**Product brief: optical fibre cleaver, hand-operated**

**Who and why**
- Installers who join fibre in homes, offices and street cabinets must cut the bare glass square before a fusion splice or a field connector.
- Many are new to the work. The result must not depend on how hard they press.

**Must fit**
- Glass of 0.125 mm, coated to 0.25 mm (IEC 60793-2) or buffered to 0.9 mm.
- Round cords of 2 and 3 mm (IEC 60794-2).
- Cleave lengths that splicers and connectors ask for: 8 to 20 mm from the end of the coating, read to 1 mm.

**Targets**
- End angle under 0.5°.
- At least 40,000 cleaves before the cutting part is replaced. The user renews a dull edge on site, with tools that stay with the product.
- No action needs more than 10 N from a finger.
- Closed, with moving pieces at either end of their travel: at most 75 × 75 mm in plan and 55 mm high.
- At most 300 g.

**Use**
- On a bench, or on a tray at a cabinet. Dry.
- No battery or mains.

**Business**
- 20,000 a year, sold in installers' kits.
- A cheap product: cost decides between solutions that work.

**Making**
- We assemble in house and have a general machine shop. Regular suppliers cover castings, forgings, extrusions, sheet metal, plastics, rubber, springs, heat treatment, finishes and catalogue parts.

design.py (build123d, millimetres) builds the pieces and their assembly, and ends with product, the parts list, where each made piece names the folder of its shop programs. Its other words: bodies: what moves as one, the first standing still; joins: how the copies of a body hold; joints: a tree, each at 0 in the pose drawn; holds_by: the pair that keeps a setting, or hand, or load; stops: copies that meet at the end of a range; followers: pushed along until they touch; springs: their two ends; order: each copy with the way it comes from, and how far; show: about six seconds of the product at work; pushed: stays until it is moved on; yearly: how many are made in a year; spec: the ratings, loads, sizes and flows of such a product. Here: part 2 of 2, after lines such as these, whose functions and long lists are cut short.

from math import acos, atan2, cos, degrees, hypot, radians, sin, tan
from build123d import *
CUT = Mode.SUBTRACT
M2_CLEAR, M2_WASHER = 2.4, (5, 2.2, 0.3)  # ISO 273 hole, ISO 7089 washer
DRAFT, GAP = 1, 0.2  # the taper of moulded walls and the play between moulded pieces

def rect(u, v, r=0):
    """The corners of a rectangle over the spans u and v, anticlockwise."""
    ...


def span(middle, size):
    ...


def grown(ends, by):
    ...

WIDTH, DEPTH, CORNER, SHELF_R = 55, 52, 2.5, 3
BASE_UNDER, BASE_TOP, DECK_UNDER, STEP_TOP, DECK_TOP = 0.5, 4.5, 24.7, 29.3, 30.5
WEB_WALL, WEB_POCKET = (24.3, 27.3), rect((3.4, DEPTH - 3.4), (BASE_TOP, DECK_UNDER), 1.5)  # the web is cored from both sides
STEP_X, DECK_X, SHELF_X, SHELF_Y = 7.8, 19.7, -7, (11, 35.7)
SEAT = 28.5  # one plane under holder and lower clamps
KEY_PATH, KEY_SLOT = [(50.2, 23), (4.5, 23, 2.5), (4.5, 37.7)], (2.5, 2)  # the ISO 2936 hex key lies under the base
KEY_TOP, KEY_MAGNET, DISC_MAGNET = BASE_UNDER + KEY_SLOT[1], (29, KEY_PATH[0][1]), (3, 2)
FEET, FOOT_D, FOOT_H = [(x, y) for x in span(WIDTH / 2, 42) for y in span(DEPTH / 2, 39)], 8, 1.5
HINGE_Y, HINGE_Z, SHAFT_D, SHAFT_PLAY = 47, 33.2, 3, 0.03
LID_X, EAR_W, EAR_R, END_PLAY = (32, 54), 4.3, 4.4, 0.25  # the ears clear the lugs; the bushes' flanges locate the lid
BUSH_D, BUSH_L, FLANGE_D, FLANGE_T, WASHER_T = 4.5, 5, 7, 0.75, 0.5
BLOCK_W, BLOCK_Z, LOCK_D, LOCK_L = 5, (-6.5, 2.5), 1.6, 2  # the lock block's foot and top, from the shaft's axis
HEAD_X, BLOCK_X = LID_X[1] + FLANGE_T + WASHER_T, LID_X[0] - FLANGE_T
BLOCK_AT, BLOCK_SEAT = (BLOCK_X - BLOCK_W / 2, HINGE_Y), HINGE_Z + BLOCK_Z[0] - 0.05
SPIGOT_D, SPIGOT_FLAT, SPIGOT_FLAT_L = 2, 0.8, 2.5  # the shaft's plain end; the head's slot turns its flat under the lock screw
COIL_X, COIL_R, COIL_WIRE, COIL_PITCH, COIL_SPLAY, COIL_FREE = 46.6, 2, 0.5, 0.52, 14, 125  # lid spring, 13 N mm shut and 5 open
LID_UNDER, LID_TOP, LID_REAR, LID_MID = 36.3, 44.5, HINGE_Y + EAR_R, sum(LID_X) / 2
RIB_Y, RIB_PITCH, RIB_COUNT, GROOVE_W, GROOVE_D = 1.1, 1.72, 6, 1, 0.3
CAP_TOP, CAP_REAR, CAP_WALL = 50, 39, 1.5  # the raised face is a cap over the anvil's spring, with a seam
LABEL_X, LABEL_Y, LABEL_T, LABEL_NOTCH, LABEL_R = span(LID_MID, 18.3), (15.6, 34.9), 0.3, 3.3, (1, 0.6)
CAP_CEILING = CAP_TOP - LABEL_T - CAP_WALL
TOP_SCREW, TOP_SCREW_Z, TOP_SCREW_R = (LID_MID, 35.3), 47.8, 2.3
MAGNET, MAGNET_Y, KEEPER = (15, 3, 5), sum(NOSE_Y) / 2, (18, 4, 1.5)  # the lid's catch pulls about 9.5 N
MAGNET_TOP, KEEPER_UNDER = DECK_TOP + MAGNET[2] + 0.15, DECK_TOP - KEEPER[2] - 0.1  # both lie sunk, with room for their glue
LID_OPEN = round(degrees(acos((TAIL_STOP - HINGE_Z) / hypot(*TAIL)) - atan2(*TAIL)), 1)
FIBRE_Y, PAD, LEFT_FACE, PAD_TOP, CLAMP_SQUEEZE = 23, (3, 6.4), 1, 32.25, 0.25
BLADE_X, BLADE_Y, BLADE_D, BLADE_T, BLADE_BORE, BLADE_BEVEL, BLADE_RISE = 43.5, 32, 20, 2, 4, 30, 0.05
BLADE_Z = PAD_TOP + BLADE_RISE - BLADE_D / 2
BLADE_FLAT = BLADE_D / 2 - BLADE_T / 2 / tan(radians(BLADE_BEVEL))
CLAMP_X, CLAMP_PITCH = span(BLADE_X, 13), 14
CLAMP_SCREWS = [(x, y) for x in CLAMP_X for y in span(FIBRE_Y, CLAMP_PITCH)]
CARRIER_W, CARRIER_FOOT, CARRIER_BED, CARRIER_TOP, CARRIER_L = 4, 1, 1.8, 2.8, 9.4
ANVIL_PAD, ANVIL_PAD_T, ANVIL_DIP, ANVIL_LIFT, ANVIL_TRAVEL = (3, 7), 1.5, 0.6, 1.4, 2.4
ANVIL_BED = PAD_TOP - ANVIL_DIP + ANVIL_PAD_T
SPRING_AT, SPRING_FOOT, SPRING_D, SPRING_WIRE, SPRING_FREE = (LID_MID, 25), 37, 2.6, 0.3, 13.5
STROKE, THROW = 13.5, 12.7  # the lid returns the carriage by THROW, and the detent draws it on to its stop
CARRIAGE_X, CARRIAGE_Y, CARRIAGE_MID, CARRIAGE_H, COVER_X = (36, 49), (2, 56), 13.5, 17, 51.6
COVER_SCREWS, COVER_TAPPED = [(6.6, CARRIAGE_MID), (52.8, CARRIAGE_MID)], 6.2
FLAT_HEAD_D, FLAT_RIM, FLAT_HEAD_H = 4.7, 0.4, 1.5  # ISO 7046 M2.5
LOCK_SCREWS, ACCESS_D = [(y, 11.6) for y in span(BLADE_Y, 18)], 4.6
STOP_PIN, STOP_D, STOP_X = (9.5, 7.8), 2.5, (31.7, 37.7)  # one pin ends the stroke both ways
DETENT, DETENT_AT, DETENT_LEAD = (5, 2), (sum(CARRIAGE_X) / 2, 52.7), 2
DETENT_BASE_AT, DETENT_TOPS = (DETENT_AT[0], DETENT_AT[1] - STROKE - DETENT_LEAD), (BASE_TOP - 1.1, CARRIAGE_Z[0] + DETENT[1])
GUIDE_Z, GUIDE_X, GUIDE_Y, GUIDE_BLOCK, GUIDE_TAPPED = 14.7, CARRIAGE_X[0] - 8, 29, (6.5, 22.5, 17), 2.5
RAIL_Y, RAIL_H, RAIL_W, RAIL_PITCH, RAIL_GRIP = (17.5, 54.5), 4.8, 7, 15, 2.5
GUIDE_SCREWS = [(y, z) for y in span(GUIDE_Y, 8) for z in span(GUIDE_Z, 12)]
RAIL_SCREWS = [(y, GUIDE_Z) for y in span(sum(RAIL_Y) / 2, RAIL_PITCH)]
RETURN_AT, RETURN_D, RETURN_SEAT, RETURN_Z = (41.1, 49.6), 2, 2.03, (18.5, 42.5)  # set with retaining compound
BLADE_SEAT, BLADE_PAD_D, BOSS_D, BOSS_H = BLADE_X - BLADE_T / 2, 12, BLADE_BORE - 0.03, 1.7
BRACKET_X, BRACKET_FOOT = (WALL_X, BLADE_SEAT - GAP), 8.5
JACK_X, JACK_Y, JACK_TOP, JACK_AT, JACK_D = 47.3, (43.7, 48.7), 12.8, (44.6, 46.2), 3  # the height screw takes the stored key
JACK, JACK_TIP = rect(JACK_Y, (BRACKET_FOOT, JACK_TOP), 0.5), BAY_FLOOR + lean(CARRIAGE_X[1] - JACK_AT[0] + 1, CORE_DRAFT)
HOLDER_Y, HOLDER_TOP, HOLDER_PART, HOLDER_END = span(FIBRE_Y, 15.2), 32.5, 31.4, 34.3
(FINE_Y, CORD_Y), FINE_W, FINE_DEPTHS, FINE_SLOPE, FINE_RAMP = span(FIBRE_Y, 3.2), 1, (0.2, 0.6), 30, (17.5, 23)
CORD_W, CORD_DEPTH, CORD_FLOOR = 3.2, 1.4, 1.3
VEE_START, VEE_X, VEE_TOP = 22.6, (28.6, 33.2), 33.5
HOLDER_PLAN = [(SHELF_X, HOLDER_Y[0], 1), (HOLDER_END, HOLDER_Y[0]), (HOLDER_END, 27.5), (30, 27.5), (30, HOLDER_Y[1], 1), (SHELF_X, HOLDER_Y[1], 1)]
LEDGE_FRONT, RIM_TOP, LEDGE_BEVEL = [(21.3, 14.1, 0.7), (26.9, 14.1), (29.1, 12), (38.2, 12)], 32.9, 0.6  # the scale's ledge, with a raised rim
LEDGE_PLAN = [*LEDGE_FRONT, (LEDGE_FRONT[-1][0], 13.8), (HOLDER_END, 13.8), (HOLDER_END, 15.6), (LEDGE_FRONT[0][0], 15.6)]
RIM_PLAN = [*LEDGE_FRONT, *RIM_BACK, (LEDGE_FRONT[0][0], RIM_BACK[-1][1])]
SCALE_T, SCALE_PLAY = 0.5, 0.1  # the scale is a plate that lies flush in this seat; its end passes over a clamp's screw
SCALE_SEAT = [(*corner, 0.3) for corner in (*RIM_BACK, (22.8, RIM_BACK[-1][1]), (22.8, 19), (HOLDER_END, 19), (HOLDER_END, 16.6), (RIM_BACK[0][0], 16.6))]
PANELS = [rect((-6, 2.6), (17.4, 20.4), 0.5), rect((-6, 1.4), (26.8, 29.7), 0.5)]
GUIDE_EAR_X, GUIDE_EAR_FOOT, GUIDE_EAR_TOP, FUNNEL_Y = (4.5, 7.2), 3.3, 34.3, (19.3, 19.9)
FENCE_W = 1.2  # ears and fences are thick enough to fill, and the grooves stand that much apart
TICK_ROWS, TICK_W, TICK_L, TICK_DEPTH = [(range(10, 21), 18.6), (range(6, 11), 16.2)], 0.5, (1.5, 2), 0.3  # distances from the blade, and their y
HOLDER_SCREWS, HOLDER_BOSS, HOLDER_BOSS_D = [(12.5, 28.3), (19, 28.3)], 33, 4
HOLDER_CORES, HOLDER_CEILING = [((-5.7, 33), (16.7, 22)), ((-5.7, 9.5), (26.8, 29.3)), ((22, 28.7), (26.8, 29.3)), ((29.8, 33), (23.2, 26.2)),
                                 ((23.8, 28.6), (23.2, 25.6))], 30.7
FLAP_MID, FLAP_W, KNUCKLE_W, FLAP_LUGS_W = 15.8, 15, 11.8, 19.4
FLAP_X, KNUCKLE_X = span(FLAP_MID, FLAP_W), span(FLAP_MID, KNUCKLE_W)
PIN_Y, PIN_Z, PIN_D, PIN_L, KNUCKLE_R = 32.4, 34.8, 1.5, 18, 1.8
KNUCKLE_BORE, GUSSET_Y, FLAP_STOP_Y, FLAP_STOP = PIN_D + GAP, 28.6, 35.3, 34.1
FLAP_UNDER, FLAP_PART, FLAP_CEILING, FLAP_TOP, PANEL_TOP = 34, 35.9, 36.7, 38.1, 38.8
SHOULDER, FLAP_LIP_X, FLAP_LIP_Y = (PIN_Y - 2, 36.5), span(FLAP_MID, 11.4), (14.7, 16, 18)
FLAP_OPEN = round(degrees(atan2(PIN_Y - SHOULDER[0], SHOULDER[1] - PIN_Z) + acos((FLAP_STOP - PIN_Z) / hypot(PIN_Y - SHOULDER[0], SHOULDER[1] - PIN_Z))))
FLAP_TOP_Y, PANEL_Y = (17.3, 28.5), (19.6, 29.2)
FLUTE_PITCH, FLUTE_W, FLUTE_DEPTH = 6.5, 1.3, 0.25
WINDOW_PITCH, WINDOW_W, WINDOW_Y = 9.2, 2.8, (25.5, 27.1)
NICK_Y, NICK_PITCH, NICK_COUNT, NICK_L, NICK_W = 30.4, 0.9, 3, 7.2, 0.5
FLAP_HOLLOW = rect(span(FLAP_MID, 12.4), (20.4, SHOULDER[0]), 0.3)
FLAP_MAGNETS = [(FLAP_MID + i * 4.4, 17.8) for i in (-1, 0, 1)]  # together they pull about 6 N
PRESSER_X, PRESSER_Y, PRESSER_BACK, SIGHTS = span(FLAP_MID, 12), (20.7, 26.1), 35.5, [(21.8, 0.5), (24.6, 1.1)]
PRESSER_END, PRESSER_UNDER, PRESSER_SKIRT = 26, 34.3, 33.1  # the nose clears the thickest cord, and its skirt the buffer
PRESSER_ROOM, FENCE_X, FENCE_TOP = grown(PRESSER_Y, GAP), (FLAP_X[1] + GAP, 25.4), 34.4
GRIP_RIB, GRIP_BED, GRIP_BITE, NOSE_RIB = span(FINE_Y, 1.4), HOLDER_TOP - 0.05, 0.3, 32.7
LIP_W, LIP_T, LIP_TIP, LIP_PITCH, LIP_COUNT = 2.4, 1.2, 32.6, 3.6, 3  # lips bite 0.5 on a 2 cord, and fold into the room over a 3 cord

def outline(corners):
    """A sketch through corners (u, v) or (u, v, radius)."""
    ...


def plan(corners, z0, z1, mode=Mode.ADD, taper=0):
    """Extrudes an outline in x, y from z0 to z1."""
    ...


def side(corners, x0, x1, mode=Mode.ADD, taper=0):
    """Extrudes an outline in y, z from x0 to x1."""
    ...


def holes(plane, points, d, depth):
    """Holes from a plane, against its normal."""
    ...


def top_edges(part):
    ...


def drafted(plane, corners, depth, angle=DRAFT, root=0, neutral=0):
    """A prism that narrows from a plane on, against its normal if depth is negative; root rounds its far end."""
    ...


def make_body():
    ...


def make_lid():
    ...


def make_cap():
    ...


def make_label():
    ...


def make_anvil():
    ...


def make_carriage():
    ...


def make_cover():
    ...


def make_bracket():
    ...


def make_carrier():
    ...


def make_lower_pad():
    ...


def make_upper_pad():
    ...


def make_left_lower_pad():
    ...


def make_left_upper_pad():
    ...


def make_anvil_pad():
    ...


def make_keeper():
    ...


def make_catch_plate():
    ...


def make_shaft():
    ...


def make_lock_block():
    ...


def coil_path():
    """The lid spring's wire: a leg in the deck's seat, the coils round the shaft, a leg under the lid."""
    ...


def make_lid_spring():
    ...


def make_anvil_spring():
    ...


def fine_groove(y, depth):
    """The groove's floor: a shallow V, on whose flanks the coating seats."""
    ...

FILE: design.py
def make_holder():
    top, fine, cord = HOLDER_TOP, span(FINE_Y, FINE_W), span(CORD_Y, CORD_W)
    with BuildPart() as holder:
        plan(HOLDER_PLAN, HOLDER_PART, top)
        plan(HOLDER_PLAN, HOLDER_PART, SEAT, taper=DRAFT)
        with BuildPart() as ledge:
            plan(LEDGE_PLAN, DECK_TOP + 0.1, top)
            chamfer([e for e in ledge.edges().group_by(Axis.Z)[0] if e.center().X < HOLDER_END and e.center().Y < HOLDER_Y[0]], LEDGE_BEVEL)
        with BuildPart() as rim:
            plan(RIM_PLAN, top, RIM_TOP)
            chamfer(top_edges(rim), GAP)
        plan(SCALE_SEAT, top - SCALE_T, top, CUT)
        # hinge lugs, each with a gusset and a stop for the open flap
        with BuildPart() as lug:
            inner, flank, outer = KNUCKLE_X[1] + GAP, FLAP_X[1] + GAP, FLAP_MID + FLAP_LUGS_W / 2
            with BuildSketch(Plane.YZ.offset(inner)):
                add(outline(rect(span(PIN_Y, 2 * KNUCKLE_R), (HOLDER_PART, PIN_Z))))
                with Locations((PIN_Y, PIN_Z)):
                    Circle(KNUCKLE_R)
            extrude(amount=outer - inner)
            side([(GUSSET_Y, HOLDER_PART), (PIN_Y, HOLDER_PART), (PIN_Y - 1.4, PIN_Z + 1.1), (GUSSET_Y, top)], flank, outer)
            side(rect((PIN_Y, FLAP_STOP_Y), (HOLDER_PART, FLAP_STOP)), inner, flank + 0.1)
            side(rect((HOLDER_Y[1] - 1, PIN_Y), (HOLDER_PART, top)), inner, outer)
            plan(rect((inner, outer), (0, DEPTH)), HOLDER_PART, FLAP_TOP, Mode.INTERSECT, DRAFT)
            mirror(about=Plane.YZ.offset(FLAP_MID))
        holes(Plane.YZ.offset(HOLDER_END), [(PIN_Y, PIN_Z)], PIN_D, HOLDER_END)
        # ears that lead the fibre into its groove, and fences beside the presser's nose
        plan(rect((GUIDE_EAR_FOOT, GUIDE_EAR_X[1]), (cord[1], cord[1] + FENCE_W)), top, GUIDE_EAR_TOP, taper=DRAFT)
        plan(rect(GUIDE_EAR_X, (fine[1], cord[0])), top, GUIDE_EAR_TOP, taper=DRAFT)
        with BuildPart():
            side([(FUNNEL_Y[0], top), (fine[0], top), (FUNNEL_Y[1], GUIDE_EAR_TOP), (FUNNEL_Y[0], GUIDE_EAR_TOP)], GUIDE_EAR_FOOT, GUIDE_EAR_X[1])
            extrude(Plane.XZ * outline([(GUIDE_EAR_FOOT, top), (GUIDE_EAR_X[0], GUIDE_EAR_TOP), (GUIDE_EAR_FOOT, GUIDE_EAR_TOP)]), -DEPTH, mode=CUT)
        for y, way in zip(PRESSER_ROOM, (-1, 1)):
            (x0, x1), outer = FENCE_X, y + way * FENCE_W
            plan([(x0, y), (x1, y), (x1, outer - way * 0.2), (x0, outer + way * 0.2)], top, FENCE_TOP, taper=DRAFT)
        plan(rect(VEE_X, (PRESSER_ROOM[0] - FENCE_W, PRESSER_ROOM[0])), top, VEE_TOP, taper=DRAFT)
        plan(rect(VEE_X, grown(cord, FENCE_W - GAP)), top, VEE_TOP, taper=DRAFT)
        # the grooves, and the sunk bed under the presser's rib
        (f0, f1), floor = span(CORD_Y, CORD_FLOOR), top - CORD_DEPTH
        knee = floor + (CORD_W - CORD_FLOOR) / 2
        shallow, deep = ([(fine[0], top + GAP), *fine_groove(FINE_Y, depth), (fine[1], top + GAP)] for depth in FINE_DEPTHS)
        side(shallow, SHELF_X, FINE_RAMP[0], CUT)
        loft([Plane.YZ.offset(x) * outline(section) for x, section in zip(FINE_RAMP, (shallow, deep))], ruled=True, mode=CUT)
        side(deep, FINE_RAMP[1], HOLDER_END, CUT)
        side([(cord[0], top), (cord[0], knee), (f0, floor), (f1, floor), (cord[1], knee), (cord[1], top)], SHELF_X, VEE_START, CUT)
        (b0, b1), vee = span(CORD_Y, FINE_W), fine_groove(CORD_Y, FINE_DEPTHS[1])
        side([(cord[0], VEE_TOP), (b0, top), *vee, (b1, top), (cord[1], VEE_TOP)], VEE_START, HOLDER_END, CUT)
        plan(rect(grown((PRESSER_X[0], FINE_RAMP[0]), 2 * GAP), grown(GRIP_RIB, GAP)), GRIP_BED, top, CUT)
        for panel in PANELS:
            plan(panel, top - GROOVE_D, top, CUT)
        for x, y in HOLDER_CORES:
            add(drafted(Plane.XY.offset(SEAT), rect(x, y, 0.8), HOLDER_CEILING - SEAT, 2 * DRAFT), mode=CUT)
        with BuildSketch(Plane.XY.offset(top)), Locations(*HOLDER_SCREWS):
            Circle(HOLDER_BOSS_D / 2)
        extrude(amount=HOLDER_BOSS - top)
        holes(Plane.XY.offset(HOLDER_BOSS), HOLDER_SCREWS, M2_CLEAR, HOLDER_BOSS - SEAT)
    return holder.part


def ticks():
    """Each tick's spans in x and y."""
    return [(span(BLADE_X - n, TICK_W), (y - TICK_L[n % 5 == 0], y)) for lengths, y in TICK_ROWS for n in lengths]

def make_scale():
    with BuildPart() as plate:
        with BuildSketch():
            offset(outline(SCALE_SEAT), -SCALE_PLAY)
        extrude(amount=SCALE_T)
        for x, y in ticks():
            plan(rect(x, y), SCALE_T - TICK_DEPTH, SCALE_T, CUT)
    return plate.part


def make_flap():
    front, rear, (k0, k1), (p0, p1) = HOLDER_Y[0], PIN_Y + KNUCKLE_R, KNUCKLE_X, PANEL_Y
    with BuildPart() as flap:
        side([(front, FLAP_UNDER), (SHOULDER[0], FLAP_UNDER), SHOULDER, (FLAP_TOP_Y[1], FLAP_TOP), (FLAP_TOP_Y[0], FLAP_TOP), (front, FLAP_PART)], *FLAP_X)
        with BuildPart(mode=Mode.INTERSECT):  # draft on the flanks, both ways from the parting
            for z in FLAP_UNDER, FLAP_TOP:
                plan(rect(FLAP_X, (front, DEPTH)), FLAP_PART, z, taper=2 * DRAFT)
        # the raised panel slopes down to the knuckle
        side([(p0, FLAP_UNDER), (SHOULDER[0], FLAP_UNDER), (PIN_Y, PIN_Z), (rear, PIN_Z), (rear, FLAP_PART), (p1, PANEL_TOP),
              (p0 + 0.2, PANEL_TOP), (p0, FLAP_TOP)], k0, k1)
        with BuildSketch(Plane.YZ.offset(k0)), Locations((PIN_Y, PIN_Z)):
            Circle(KNUCKLE_R)
        extrude(amount=KNUCKLE_W)
        with BuildPart():  # finger lip
            (x0, x1), (y0, y1, y2) = FLAP_LIP_X, FLAP_LIP_Y
            side([(y0, FLAP_PART), (y2, FLAP_PART), (y2, FLAP_TOP), (y1, FLAP_TOP), (y0, FLAP_PART + 1.3, 0.3)], x0, x1)
            plan([(x0 + 0.7, y0, 0.6), (x1 - 0.7, y0, 0.6), (x1, y1), (x1, y2), (x0, y2), (x0, y1)], FLAP_PART, FLAP_TOP, Mode.INTERSECT)
        for x in span(FLAP_MID, FLUTE_PITCH):
            plan(rect(span(x, FLUTE_W), (p0, rear)), PANEL_TOP - FLUTE_DEPTH, PANEL_TOP, CUT)
        for x in span(FLAP_MID, WINDOW_PITCH):
            plan(rect(span(x, WINDOW_W), WINDOW_Y, 0.3), PANEL_TOP, FLAP_CEILING, CUT, DRAFT)
        for i in range(NICK_COUNT):  # grip on the slope
            y = NICK_Y + i * NICK_PITCH
            z = PANEL_TOP - (PANEL_TOP - FLAP_PART) * (y - p1) / (rear - p1)
            plan(rect(span(FLAP_MID, NICK_L), span(y, NICK_W)), z - GROOVE_D, PANEL_TOP, CUT)
        plan(FLAP_HOLLOW, FLAP_UNDER, FLAP_CEILING, CUT, DRAFT)
        side(rect(PRESSER_ROOM, (FLAP_UNDER, PRESSER_BACK + 0.1)), *FLAP_X, CUT)
        with BuildSketch(Plane.XY.offset(FLAP_UNDER)), Locations(*FLAP_MAGNETS):
            Circle((DISC_MAGNET[0] + GAP) / 2)
        extrude(amount=DISC_MAGNET[1] + 0.05, taper=DRAFT, mode=CUT)
        holes(Plane.YZ.offset(k1), [(PIN_Y, PIN_Z)], KNUCKLE_BORE, KNUCKLE_W)
    return flap.part


def make_presser():
    (x0, x1), (y0, y1) = PRESSER_X, PRESSER_Y
    with BuildPart() as presser:
        plan(rect(PRESSER_X, PRESSER_Y), PRESSER_BACK, FLAP_CEILING)
        plan(rect((x0, FINE_RAMP[0]), GRIP_RIB), GRIP_BED - GRIP_BITE, PRESSER_BACK)
        plan(rect((x1, FENCE_X[1]), GRIP_RIB), NOSE_RIB, PRESSER_BACK)
        for i in range(LIP_COUNT):
            x = x0 + i * LIP_PITCH
            plan(rect((x, x + LIP_T), span(CORD_Y, LIP_W)), LIP_TIP, PRESSER_BACK)
        with BuildPart():  # the nose, arched over the cord
            plan([(x1 - LIP_T, y0), (PRESSER_END - 0.6, y0), (PRESSER_END, y0 + 0.6), (PRESSER_END, y1), (x1 - LIP_T, y1)], PRESSER_SKIRT, PRESSER_BACK)
            plan(rect((x0, PRESSER_END), grown(span(CORD_Y, CORD_W), GAP)), PRESSER_SKIRT, PRESSER_UNDER, CUT)
        for y, w in SIGHTS:  # notches in the nose, over the grooves
            plan(rect((PRESSER_END - 1.5, PRESSER_END), span(y, w)), PRESSER_BACK - 0.4, PRESSER_BACK, CUT)
    return presser.part


# Bought parts

def make_blade():
    with BuildPart() as blade:
        with BuildSketch(Plane.XZ):
            Polygon((BLADE_BORE / 2, 0), (BLADE_FLAT, 0), (BLADE_D / 2, BLADE_T / 2), (BLADE_FLAT, BLADE_T), (BLADE_BORE / 2, BLADE_T), align=None)
        revolve()
    return blade.part


def make_screw(d, length, head="cap"):
    """ISO 4762 cap, ISO 7045 pan, ISO 7380 button, ISO 7046 flat (countersunk) or ISO 4026 set screw."""
    r = d / 2
    big, high = {("cap", 1.6): (1.5, 1.6), ("cap", 2): (1.9, 2), ("pan", 2): (2, 1.6), ("button", 2.5): (2.35, 1.3)}.get((head, d), (FLAT_HEAD_D / 2, 0))
    crown = {"cap": [(r, 0), (big, 0), (big, high - 0.15), (big - 0.15, high)], "set": [(r, 0)],
             "flat": [(r, -FLAT_HEAD_H), (big, -FLAT_RIM), (big, 0)]}.get(
        head, [(r, 0), (big, 0), (big, 0.4 * high), (0.85 * big, 0.75 * high), (0.55 * big, high)])
    with BuildPart() as screw:
        with BuildSketch(Plane.XZ):
            Polygon((0, -length), (0.75 * r, -length), (r, 0.25 * r - length), *crown, (0, high), align=None)
        revolve()
        with BuildSketch(Plane.XY.offset(high)):
            if head in ("pan", "flat"):
                Rectangle(1.1 * d, 0.25 * d)
                Rectangle(0.25 * d, 1.1 * d)
            else:
                RegularPolygon(0.75, 6, major_radius=False)
        extrude(amount=-1, mode=CUT)
    return screw.part


def make_ring(outer, bore, t):
    with BuildPart() as ring:
        with BuildSketch():
            Circle(outer / 2)
            Circle(bore / 2, mode=CUT)
        extrude(amount=t)
    return ring.part


def make_pin(d, length):
    with BuildPart() as pin:
        Cylinder(d / 2, length, align=(Align.CENTER, Align.CENTER, Align.MIN))
        chamfer(pin.edges().filter_by(GeomType.CIRCLE), min(0.2, d / 10))
    return pin.part


def make_bush():
    with BuildPart() as bush:
        add(make_ring(FLANGE_D, SHAFT_D + 0.02, FLANGE_T))
        with Locations((0, 0, FLANGE_T - BUSH_L)):
            add(make_ring(BUSH_D + 0.05, SHAFT_D + 0.02, BUSH_L - FLANGE_T))  # sold oversize for an H7 bore
    return bush.part


def rail_section(play=0):
    x, w = RAIL_H + play, RAIL_W / 2 + play
    half = [(0, w), (2.6, w), (3.3, w - 0.6), (4, w), (x, w)]
    return Plane.XZ * outline([(CARRIAGE_X[0] - u, GUIDE_Z + v) for u, v in half + [(u, -v) for u, v in half[::-1]]])


def make_rail():
    with BuildPart() as rail:
        extrude(Pos(Y=RAIL_Y[1]) * rail_section(), RAIL_Y[1] - RAIL_Y[0])
        with Locations(Plane((CARRIAGE_X[0] - RAIL_H, sum(RAIL_Y) / 2, GUIDE_Z), x_dir=(0, 1, 0), z_dir=(-1, 0, 0))), GridLocations(RAIL_PITCH, 0, 2, 1):
            CounterBoreHole(1.2, 2.1, RAIL_H - RAIL_GRIP)
    return rail.part


def make_guide_block():
    with BuildPart() as block:
        side(rect(span(GUIDE_Y, GUIDE_BLOCK[1]), span(GUIDE_Z, GUIDE_BLOCK[2])), GUIDE_X, GUIDE_X + GUIDE_BLOCK[0])
        extrude(Pos(Y=DEPTH) * rail_section(0.02), DEPTH, mode=CUT)
        holes(Plane.YZ.offset(GUIDE_X + GUIDE_TAPPED), GUIDE_SCREWS, 2, GUIDE_TAPPED)
    return block.part


def make_hex_key():
    with BuildPart() as key:
        with BuildLine():
            FilletPolyline(*[(*p[:2], KEY_TOP - 0.75) for p in KEY_PATH], radius=KEY_PATH[1][2])
        with BuildSketch(Plane((*KEY_PATH[0], KEY_TOP - 0.75), x_dir=(0, 1, 0), z_dir=(-1, 0, 0))):
            RegularPolygon(0.75, 6, major_radius=False)
        sweep()
    return key.part


def make_foot():
    with BuildPart() as foot:
        with BuildSketch():
            Circle(FOOT_D / 2)
        extrude(amount=-FOOT_H, taper=23)
    return foot.part


def right(x, y, z):
    return Location((x, y, z), (0, 90, 0))


def left(x, y, z):
    return Location((x, y, z), (0, -90, 0))


def down(x, y, z):
    return Location((x, y, z), (0, 180, 0))


if __name__ == "__main__":
    carrier, clamp_screw, bush, disc = make_carrier(), make_screw(2, 4, "pan"), make_bush(), make_pin(*DISC_MAGNET)
    hinge = HINGE_Y, HINGE_Z
    assembly = Compound(children=[
        Location() * make_body(),  # Body-1
        Location((LID_MID, MAGNET_Y, KEEPER_UNDER)) * make_keeper(),  # Keeper-1
        right(STOP_X[0], *STOP_PIN) * make_pin(STOP_D, STOP_X[1] - STOP_X[0]),  # Stop pin-1
        *[Location((*at, FOOT_H)) * make_foot() for at in FEET],  # Foot
        *[down(*at, z) * make_pin(*DETENT) for at, z in zip((DETENT_BASE_AT, DETENT_AT), DETENT_TOPS)],  # Detent magnet
        Location((*KEY_MAGNET, KEY_TOP)) * disc,  # Key magnet-1
        Location() * make_hex_key(),  # Hex key-1
        Location() * make_guide_block(),  # Guide block-1
        *[left(WEB_WALL[0], *at) * make_ring(*M2_WASHER) for at in GUIDE_SCREWS],  # Guide washer
        *[left(WEB_WALL[0] - M2_WASHER[2], *at) * make_screw(2, 6) for at in GUIDE_SCREWS],  # Guide screw
        Location() * make_rail(),  # Guide rail-1
        *[left(CARRIAGE_X[0] - RAIL_GRIP, *at) * make_screw(2, 6) for at in RAIL_SCREWS],  # Rail screw
        Location() * make_carriage(),  # Carriage-1
        Location() * make_bracket(),  # Blade bracket-1
        *[right(BRACKET_X[1], *at) * make_ring(*M2_WASHER) for at in LOCK_SCREWS],  # Bracket washer
        *[right(BRACKET_X[1] + M2_WASHER[2], *at) * make_screw(2, 6) for at in LOCK_SCREWS],  # Bracket screw
        Location((*JACK_AT, JACK_TIP + 6)) * make_screw(JACK_D, 6, "set"),  # Height screw-1
        right(BLADE_SEAT, BLADE_Y, BLADE_Z) * make_blade(),  # Blade-1
        right(BLADE_SEAT + BLADE_T, BLADE_Y, BLADE_Z) * make_ring(6, 2.7, WASHER_T),  # Blade washer-1
        right(BLADE_SEAT + BLADE_T + WASHER_T, BLADE_Y, BLADE_Z) * make_screw(2.5, 5, "button"),  # Blade screw-1
        Location() * make_cover(),  # Side cover-1
        *[right(COVER_X, *at) * make_screw(2.5, 8, "flat") for at in COVER_SCREWS],  # Cover screw
        *[Location((x, FIBRE_Y, SEAT)) * carrier for x in CLAMP_X],  # Lower clamp
        Location((CLAMP_X[0], FIBRE_Y, SEAT)) * make_left_lower_pad(),  # Left lower pad-1
        Location((CLAMP_X[1], FIBRE_Y, SEAT)) * make_lower_pad(),  # Lower pad-1
        *[Location((*at, SEAT + CARRIER_FOOT)) * clamp_screw for at in CLAMP_SCREWS],  # Lower clamp screw
        Location() * make_holder(),  # Holder-1
        *[Location((*at, HOLDER_BOSS)) * make_screw(2, 8, "pan") for at in HOLDER_SCREWS],  # Holder screw
        Location((0, 0, HOLDER_TOP - SCALE_T)) * make_scale(),  # Scale plate-1
        Location((0, 0, HOLDER_TOP)) * make_catch_plate(),  # Catch plate-1
        Location() * make_flap(),  # Flap-1
        Location() * make_presser(),  # Presser-1
        *[Location((*at, FLAP_UNDER + 0.05)) * disc for at in FLAP_MAGNETS],  # Flap magnet
        right(FLAP_MID - PIN_L / 2, PIN_Y, PIN_Z) * make_pin(PIN_D, PIN_L),  # Flap pin-1

        Location() * make_lid(),  # Lid-1
        Location((LID_MID, MAGNET_Y, MAGNET_TOP - MAGNET[2] / 2)) * Box(*MAGNET),  # Lid magnet-1
        Location((*RETURN_AT, RETURN_Z[0])) * make_pin(RETURN_D, RETURN_Z[1] - RETURN_Z[0]),  # Return pin-1
        *[down(x, FIBRE_Y, LID_UNDER) * carrier for x in CLAMP_X],  # Upper clamp
        Location((CLAMP_X[0], FIBRE_Y, LID_UNDER), (180, 0, 0)) * make_left_upper_pad(),  # Left upper pad-1
        down(CLAMP_X[1], FIBRE_Y, LID_UNDER) * make_upper_pad(),  # Upper pad-1
        *[down(*at, LID_UNDER - CARRIER_FOOT) * clamp_screw for at in CLAMP_SCREWS],  # Upper clamp screw
        Location() * make_anvil(),  # Anvil-1
        down(BLADE_X, FIBRE_Y, ANVIL_BED) * make_anvil_pad(),  # Anvil pad-1
        Location((*SPRING_AT, SPRING_FOOT)) * make_anvil_spring(),  # Anvil spring-1
        Location() * make_cap(),  # Lid cap-1
        Location((0, 0, CAP_TOP - LABEL_T)) * make_label(),  # Label plate-1
        Location((*TOP_SCREW, TOP_SCREW_Z)) * make_screw(2, 8),  # Top screw-1
        left(LID_X[0], *hinge) * bush,  # Bush-1
        right(LID_X[1], *hinge) * bush,  # Bush-2
        right(LID_X[1] + FLANGE_T, *hinge) * make_ring(7, 3.2, WASHER_T),  # Hinge washer-1
        Location((COIL_X, *hinge)) * make_lid_spring(),  # Lid spring-1
        right(HEAD_X + SHAFT_PLAY, *hinge) * Rot(Z=90) * make_shaft(),  # Hinge shaft-1
        Location((*BLOCK_AT, HINGE_Z)) * make_lock_block(),  # Lock block-1
        Location((*BLOCK_AT, HINGE_Z + SPIGOT_FLAT + LOCK_L)) * make_screw(LOCK_D, LOCK_L),  # Lock screw-1
    ])


def copies(name, count):
    return [f"{name}-{i + 1}" for i in range(count)]


def made(folder, material, finish, **more):
    return {"folder": folder, "material": material, "finish": finish, **more}


def put(names, way, travel, **more):
    return {"put": names if isinstance(names, list) else [names], "from": way, "travel": travel, **more}


def thread(male, d, pitch, start, end):
    return {"male": male, "d": d, "pitch": pitch, "from": list(start), "to": list(end)}


GREY, DARK = "#58585a paint", "#48484a plastic"
UP, DOWN, RIGHT, LEFT = [0, 0, 1], [0, 0, -1], [1, 0, 0], [-1, 0, 0]
LEG_TIPS = [list(Wire(coil_path()) @ end + (COIL_X, HINGE_Y, HINGE_Z)) for end in (0, 1)]
GUIDE = {"bought": "miniature ball guide size 7, rail 37, one block", "material": "steel", "finish": "steel"}

product = {
    "name": "Optical fibre cleaver",
    "yearly": 20000,
    "pieces": {
        "Body": made("body", "aluminium A380", GREY),
        "Lid": made("lid", "zinc", GREY),
        "Carriage": made("carriage", "zinc", GREY),
        "Blade bracket": made("bracket", "zinc", "nickel"),
        "Side cover": made("cover", "ABS", DARK),
        "Lid cap": made("cap", "ABS", "#58585a plastic"),
        "Label plate": made("label", "aluminium 5052-H32", "aluminium"),
        "Scale plate": made("scale", "aluminium 5052-H32", "#2c2c2e anodised"),
        "Anvil": made("anvil", "brass C360", "nickel"),
        "Anvil pad": made("anvil_pad", "rubber NBR", "black rubber"),
        "Anvil spring": made("anvil_spring", "stainless steel 304", "stainless steel"),
        "Lid spring": made("lid_spring", "spring steel", "steel", flexible=True),
        "Lower clamp": made("carrier", "zinc", "nickel"),
        "Upper clamp": made("carrier", "zinc", "nickel"),
        "Lower pad": made("lower_pad", "rubber NBR", "black rubber"),
        "Upper pad": made("upper_pad", "silicone", "black rubber"),
        "Left lower pad": made("left_lower_pad", "rubber NBR", "black rubber"),
        "Left upper pad": made("left_upper_pad", "silicone", "black rubber"),
        "Keeper": made("keeper", "stainless steel 430", "stainless steel"),
        "Catch plate": made("catch_plate", "stainless steel 430", "blackened steel"),
        "Holder": made("holder", "ABS", DARK),
        "Flap": made("flap", "ABS", DARK),
        "Presser": made("presser", "rubber NBR", "black rubber"),
        "Hinge shaft": made("shaft", "stainless steel 303", "stainless steel"),
        "Lock block": made("lock_block", "free-cutting steel 11SMnPb30", "nickel"),
        "Blade": {"bought": "cemented carbide cleaver blade 20 x 4 x 2, ground, 16 positions", "material": "tungsten carbide", "finish": "steel", "grams": 7.3},
        "Guide block": {**GUIDE, "grams": 10, "threads": [thread(False, 2, 0.4, (GUIDE_X, *at), (GUIDE_X + GUIDE_TAPPED, *at)) for at in GUIDE_SCREWS]},
        "Guide rail": {**GUIDE, "grams": 8},
        "Bush": {"bought": "flanged polymer plain bearing 3 x 4.5 x 5, flange 7 x 0.75", "material": "acetal (POM)", "finish": "dark grey plastic", "grams": 0.1},
        "Lid magnet": {"bought": "neodymium block magnet N42 15 x 3 x 5, magnetised through the 5", "material": "neodymium", "finish": "nickel", "grams": 1.7},
        **{name: {"bought": "MAGNET 3x2", "finish": "nickel"} for name in ("Key magnet", "Flap magnet")},
        "Detent magnet": {"bought": "MAGNET 5x2", "finish": "nickel"},
        "Foot": {"bought": "FOOT 8x1.5", "finish": "black rubber"},
        "Hex key": {"bought": "hex key ISO 2936 1.5", "material": "steel", "finish": "blackened steel", "grams": 0.9},
        "Return pin": {"bought": "hardened dowel pin DIN 6325 2m6x24", "material": "bearing steel 100Cr6", "finish": "steel", "grams": 0.6},

        "Flap pin": {"bought": "knurled hinge pin 1.5 x 18, knurl 1.55 x 2.5 at one end", "material": "stainless steel 303", "finish": "stainless steel", "grams": 0.25},
        "Cover screw": {"bought": "countersunk cross-head screw ISO 7046 M2.5x8", "material": "stainless steel 304", "finish": "stainless steel", "grams": 0.3,
                        "threads": [thread(True, 2.5, 0.45, (0, 0, -FLAT_HEAD_H), (0, 0, -8))]},
        **{name: {"bought": size, "finish": "stainless steel"} for name, size in {
            "Guide screw": "ISO4762 M2x6", "Rail screw": "ISO4762 M2x6", "Bracket screw": "ISO4762 M2x6", "Top screw": "ISO4762 M2x8",
            "Height screw": "ISO4026 M3x6", "Blade screw": "ISO7380 M2.5x5", "Holder screw": "ISO7045 M2x8",
            "Lower clamp screw": "ISO7045 M2x4", "Upper clamp screw": "ISO7045 M2x4", "Stop pin": "ISO2338 2.5x6",
            "Lock screw": "ISO4762 M1.6x2", "Guide washer": "ISO7089 M2", "Bracket washer": "ISO7089 M2", "Blade washer": "ISO7089 M2.5", "Hinge washer": "ISO7089 M3"}.items()},
    },
    "bodies": {
        "frame": ["Body-1"],
        "lid": ["Lid-1", "Lid magnet-1", "Return pin-1", "Lid cap-1", "Label plate-1", "Top screw-1", "Anvil spring-1", *copies("Bush", 2),
                *copies("Upper clamp", 2), "Left upper pad-1", "Upper pad-1", *copies("Upper clamp screw", 4)],
        "anvil": ["Anvil-1", "Anvil pad-1"],
        "carriage": ["Carriage-1", "Guide rail-1", "Blade bracket-1", "Height screw-1", "Blade-1", "Blade washer-1", "Blade screw-1", "Side cover-1",
                     "Detent magnet-2", *copies("Rail screw", 2), *copies("Bracket washer", 2), *copies("Bracket screw", 2), *copies("Cover screw", 2)],
        "flap": ["Flap-1", "Presser-1", *copies("Flap magnet", 3)],
    },
    "joins": [
        ["Keeper-1", "Body-1", "glue"], ["Key magnet-1", "Body-1", "glue"], ["Hex key-1", "Key magnet-1", "magnet"], ["Stop pin-1", "Body-1", "press"],
        ["Lid magnet-1", "Lid-1", "glue"], ["Return pin-1", "Lid-1", "glue"], ["Label plate-1", "Lid cap-1", "glue"], ["Anvil pad-1", "Anvil-1", "glue"],
        ["Catch plate-1", "Holder-1", "glue"], ["Scale plate-1", "Holder-1", "glue"], ["Flap pin-1", "Holder-1", "press"], ["Presser-1", "Flap-1", "glue"],
        *[[bush, "Lid-1", "press"] for bush in copies("Bush", 2)], *[[magnet, "Flap-1", "glue"] for magnet in copies("Flap magnet", 3)],
        *[[pad, f"{level} clamp-{i}", "overmould"] for level in ("Lower", "Upper")
          for i, pad in ((1, f"Left {level.lower()} pad-1"), (2, f"{level} pad-1"))],
        ["Detent magnet-1", "Body-1", "glue"], ["Detent magnet-2", "Carriage-1", "glue"], *[[foot, "Body-1", "glue"] for foot in copies("Foot", 4)],
    ],
    "joints": [
        {"name": "lid", "type": "hinge", "on": "frame", "moves": "lid", "at": [LID_MID, HINGE_Y, HINGE_Z], "axis": LEFT, "range": [0, LID_OPEN],
         "holds_by": ["Lid magnet-1", "Keeper-1"]},  # shut; the lid spring holds it open
        {"name": "carriage", "type": "slide", "on": "frame", "moves": "carriage", "at": [CARRIAGE_X[0] - RAIL_H / 2, GUIDE_Y, GUIDE_Z],
         "axis": [0, 1, 0], "range": [-STROKE, 0], "holds_by": ["Detent magnet-2", "Detent magnet-1"]},  # cocked, at its front stop
        {"name": "anvil", "type": "slide", "on": "lid", "moves": "anvil", "at": [*SPRING_AT, LID_TOP], "axis": UP, "range": [0, ANVIL_TRAVEL]},
        {"name": "flap", "type": "hinge", "on": "frame", "moves": "flap", "at": [FLAP_MID, PIN_Y, PIN_Z], "axis": LEFT, "range": [0, FLAP_OPEN],
         "holds_by": ["Flap magnet-1", "Catch plate-1"]},  # all three magnets hold it shut, and its weight holds it open
    ],
    "stops": [
        {"joint": "lid", "at": 0, "between": ["Lid-1", "Body-1"]}, {"joint": "lid", "at": LID_OPEN, "between": ["Lid-1", "Body-1"]},
        {"joint": "carriage", "at": 0, "between": ["Carriage-1", "Stop pin-1"]}, {"joint": "carriage", "at": -STROKE, "between": ["Carriage-1", "Stop pin-1"]},
        {"joint": "anvil", "at": 0, "between": ["Anvil-1", "Lid-1"]}, {"joint": "anvil", "at": ANVIL_TRAVEL, "between": ["Anvil-1", "Lid cap-1"]},
        {"joint": "flap", "at": 0, "between": ["Flap-1", "Catch plate-1"]}, {"joint": "flap", "at": FLAP_OPEN, "between": ["Flap-1", "Holder-1"]},
    ],
    "followers": [
        {"joint": "carriage", "between": ["Blade bracket-1", "Return pin-1"], "pushed": True},
        {"joint": "anvil", "between": ["Anvil-1", "Blade bracket-1"], "toward": -1},
    ],
    "springs": [
        {"copy": "Anvil spring-1", "from": ["anvil", [*SPRING_AT, SPRING_FOOT]], "to": ["lid", [*SPRING_AT, CAP_CEILING]]},
        {"copy": "Lid spring-1", "from": ["frame", LEG_TIPS[0]], "to": ["lid", LEG_TIPS[1]]},
    ],
    "order": [
        {"put": ["Body-1"]}, put("Keeper-1", UP, 10), put("Stop pin-1", RIGHT, 25), put("Key magnet-1", DOWN, 6), put("Hex key-1", DOWN, 5),
        put("Detent magnet-1", DOWN, 6), put(copies("Foot", 4), DOWN, 4),
        {"group": "slide", "steps": [{"put": ["Carriage-1"]}, put("Detent magnet-2", DOWN, 5), put(["Guide rail-1", "Guide block-1"], LEFT, 10),
                                     put("Rail screw-2", LEFT, 15), put("Rail screw-1", LEFT, 15, aside={"Guide block-1": [0, 13.5, 0]})]},
        put("@slide", RIGHT, 30), put(copies("Guide washer", 4), LEFT, 32), put(copies("Guide screw", 4), LEFT, 40),
        {"group": "cutter", "steps": [{"put": ["Blade bracket-1"]}, put("Height screw-1", UP, 25), put("Blade-1", RIGHT, 8),
                                      put("Blade washer-1", RIGHT, 8), put("Blade screw-1", RIGHT, 10)]},
        {"put": ["@cutter"], "path": [[0, -8, 0], [0, 0, 32]]}, put(copies("Bracket washer", 2), RIGHT, 15), put(copies("Bracket screw", 2), RIGHT, 20),
        put("Side cover-1", RIGHT, 10), put(copies("Cover screw", 2), RIGHT, 15),
        put(copies("Lower clamp", 2), UP, 10), put(["Left lower pad-1", "Lower pad-1"], UP, 10), put(copies("Lower clamp screw", 4), UP, 15),
        put("Holder-1", UP, 10), put(copies("Holder screw", 2), UP, 15), put("Scale plate-1", UP, 10), put("Catch plate-1", UP, 10),
        {"group": "flap", "steps": [{"put": ["Flap-1"]}, put(copies("Flap magnet", 3), DOWN, 5), put("Presser-1", DOWN, 6)]},
        put("@flap", UP, 10), put("Flap pin-1", LEFT, 35),
        {"group": "lid", "steps": [
            {"put": ["Lid-1"]}, put("Bush-1", LEFT, 6), put("Bush-2", RIGHT, 6), put("Lid magnet-1", DOWN, 6), put("Return pin-1", DOWN, 16),
            put(copies("Upper clamp", 2), DOWN, 10), put(["Left upper pad-1", "Upper pad-1"], DOWN, 10), put(copies("Upper clamp screw", 4), DOWN, 15),
            {"group": "anvil", "steps": [{"put": ["Anvil-1"]}, put("Anvil pad-1", DOWN, 6)]}, put("@anvil", UP, 18),
            put("Anvil spring-1", UP, 12), put("Lid cap-1", UP, 8),
            put("Top screw-1", UP, 12), put("Label plate-1", UP, 3)]},
        put("Lid spring-1", UP, 10), put("@lid", UP, 25), put("Hinge washer-1", RIGHT, 3),
        put("Lock block-1", UP, 20), put("Hinge shaft-1", RIGHT, 32), put("Lock screw-1", UP, 18),
    ],
    "show": [
        {"move": {"lid": LID_OPEN}, "seconds": 1.5}, {"move": {"flap": 110}, "seconds": 0.8}, {"move": {"flap": 0}, "seconds": 0.8},
        {"move": {"lid": 0}, "seconds": 1.3}, {"move": {"carriage": 0}, "seconds": 1.6},
    ],
    "spec": {"size": [None, 55, 50], "grams": 235},
}
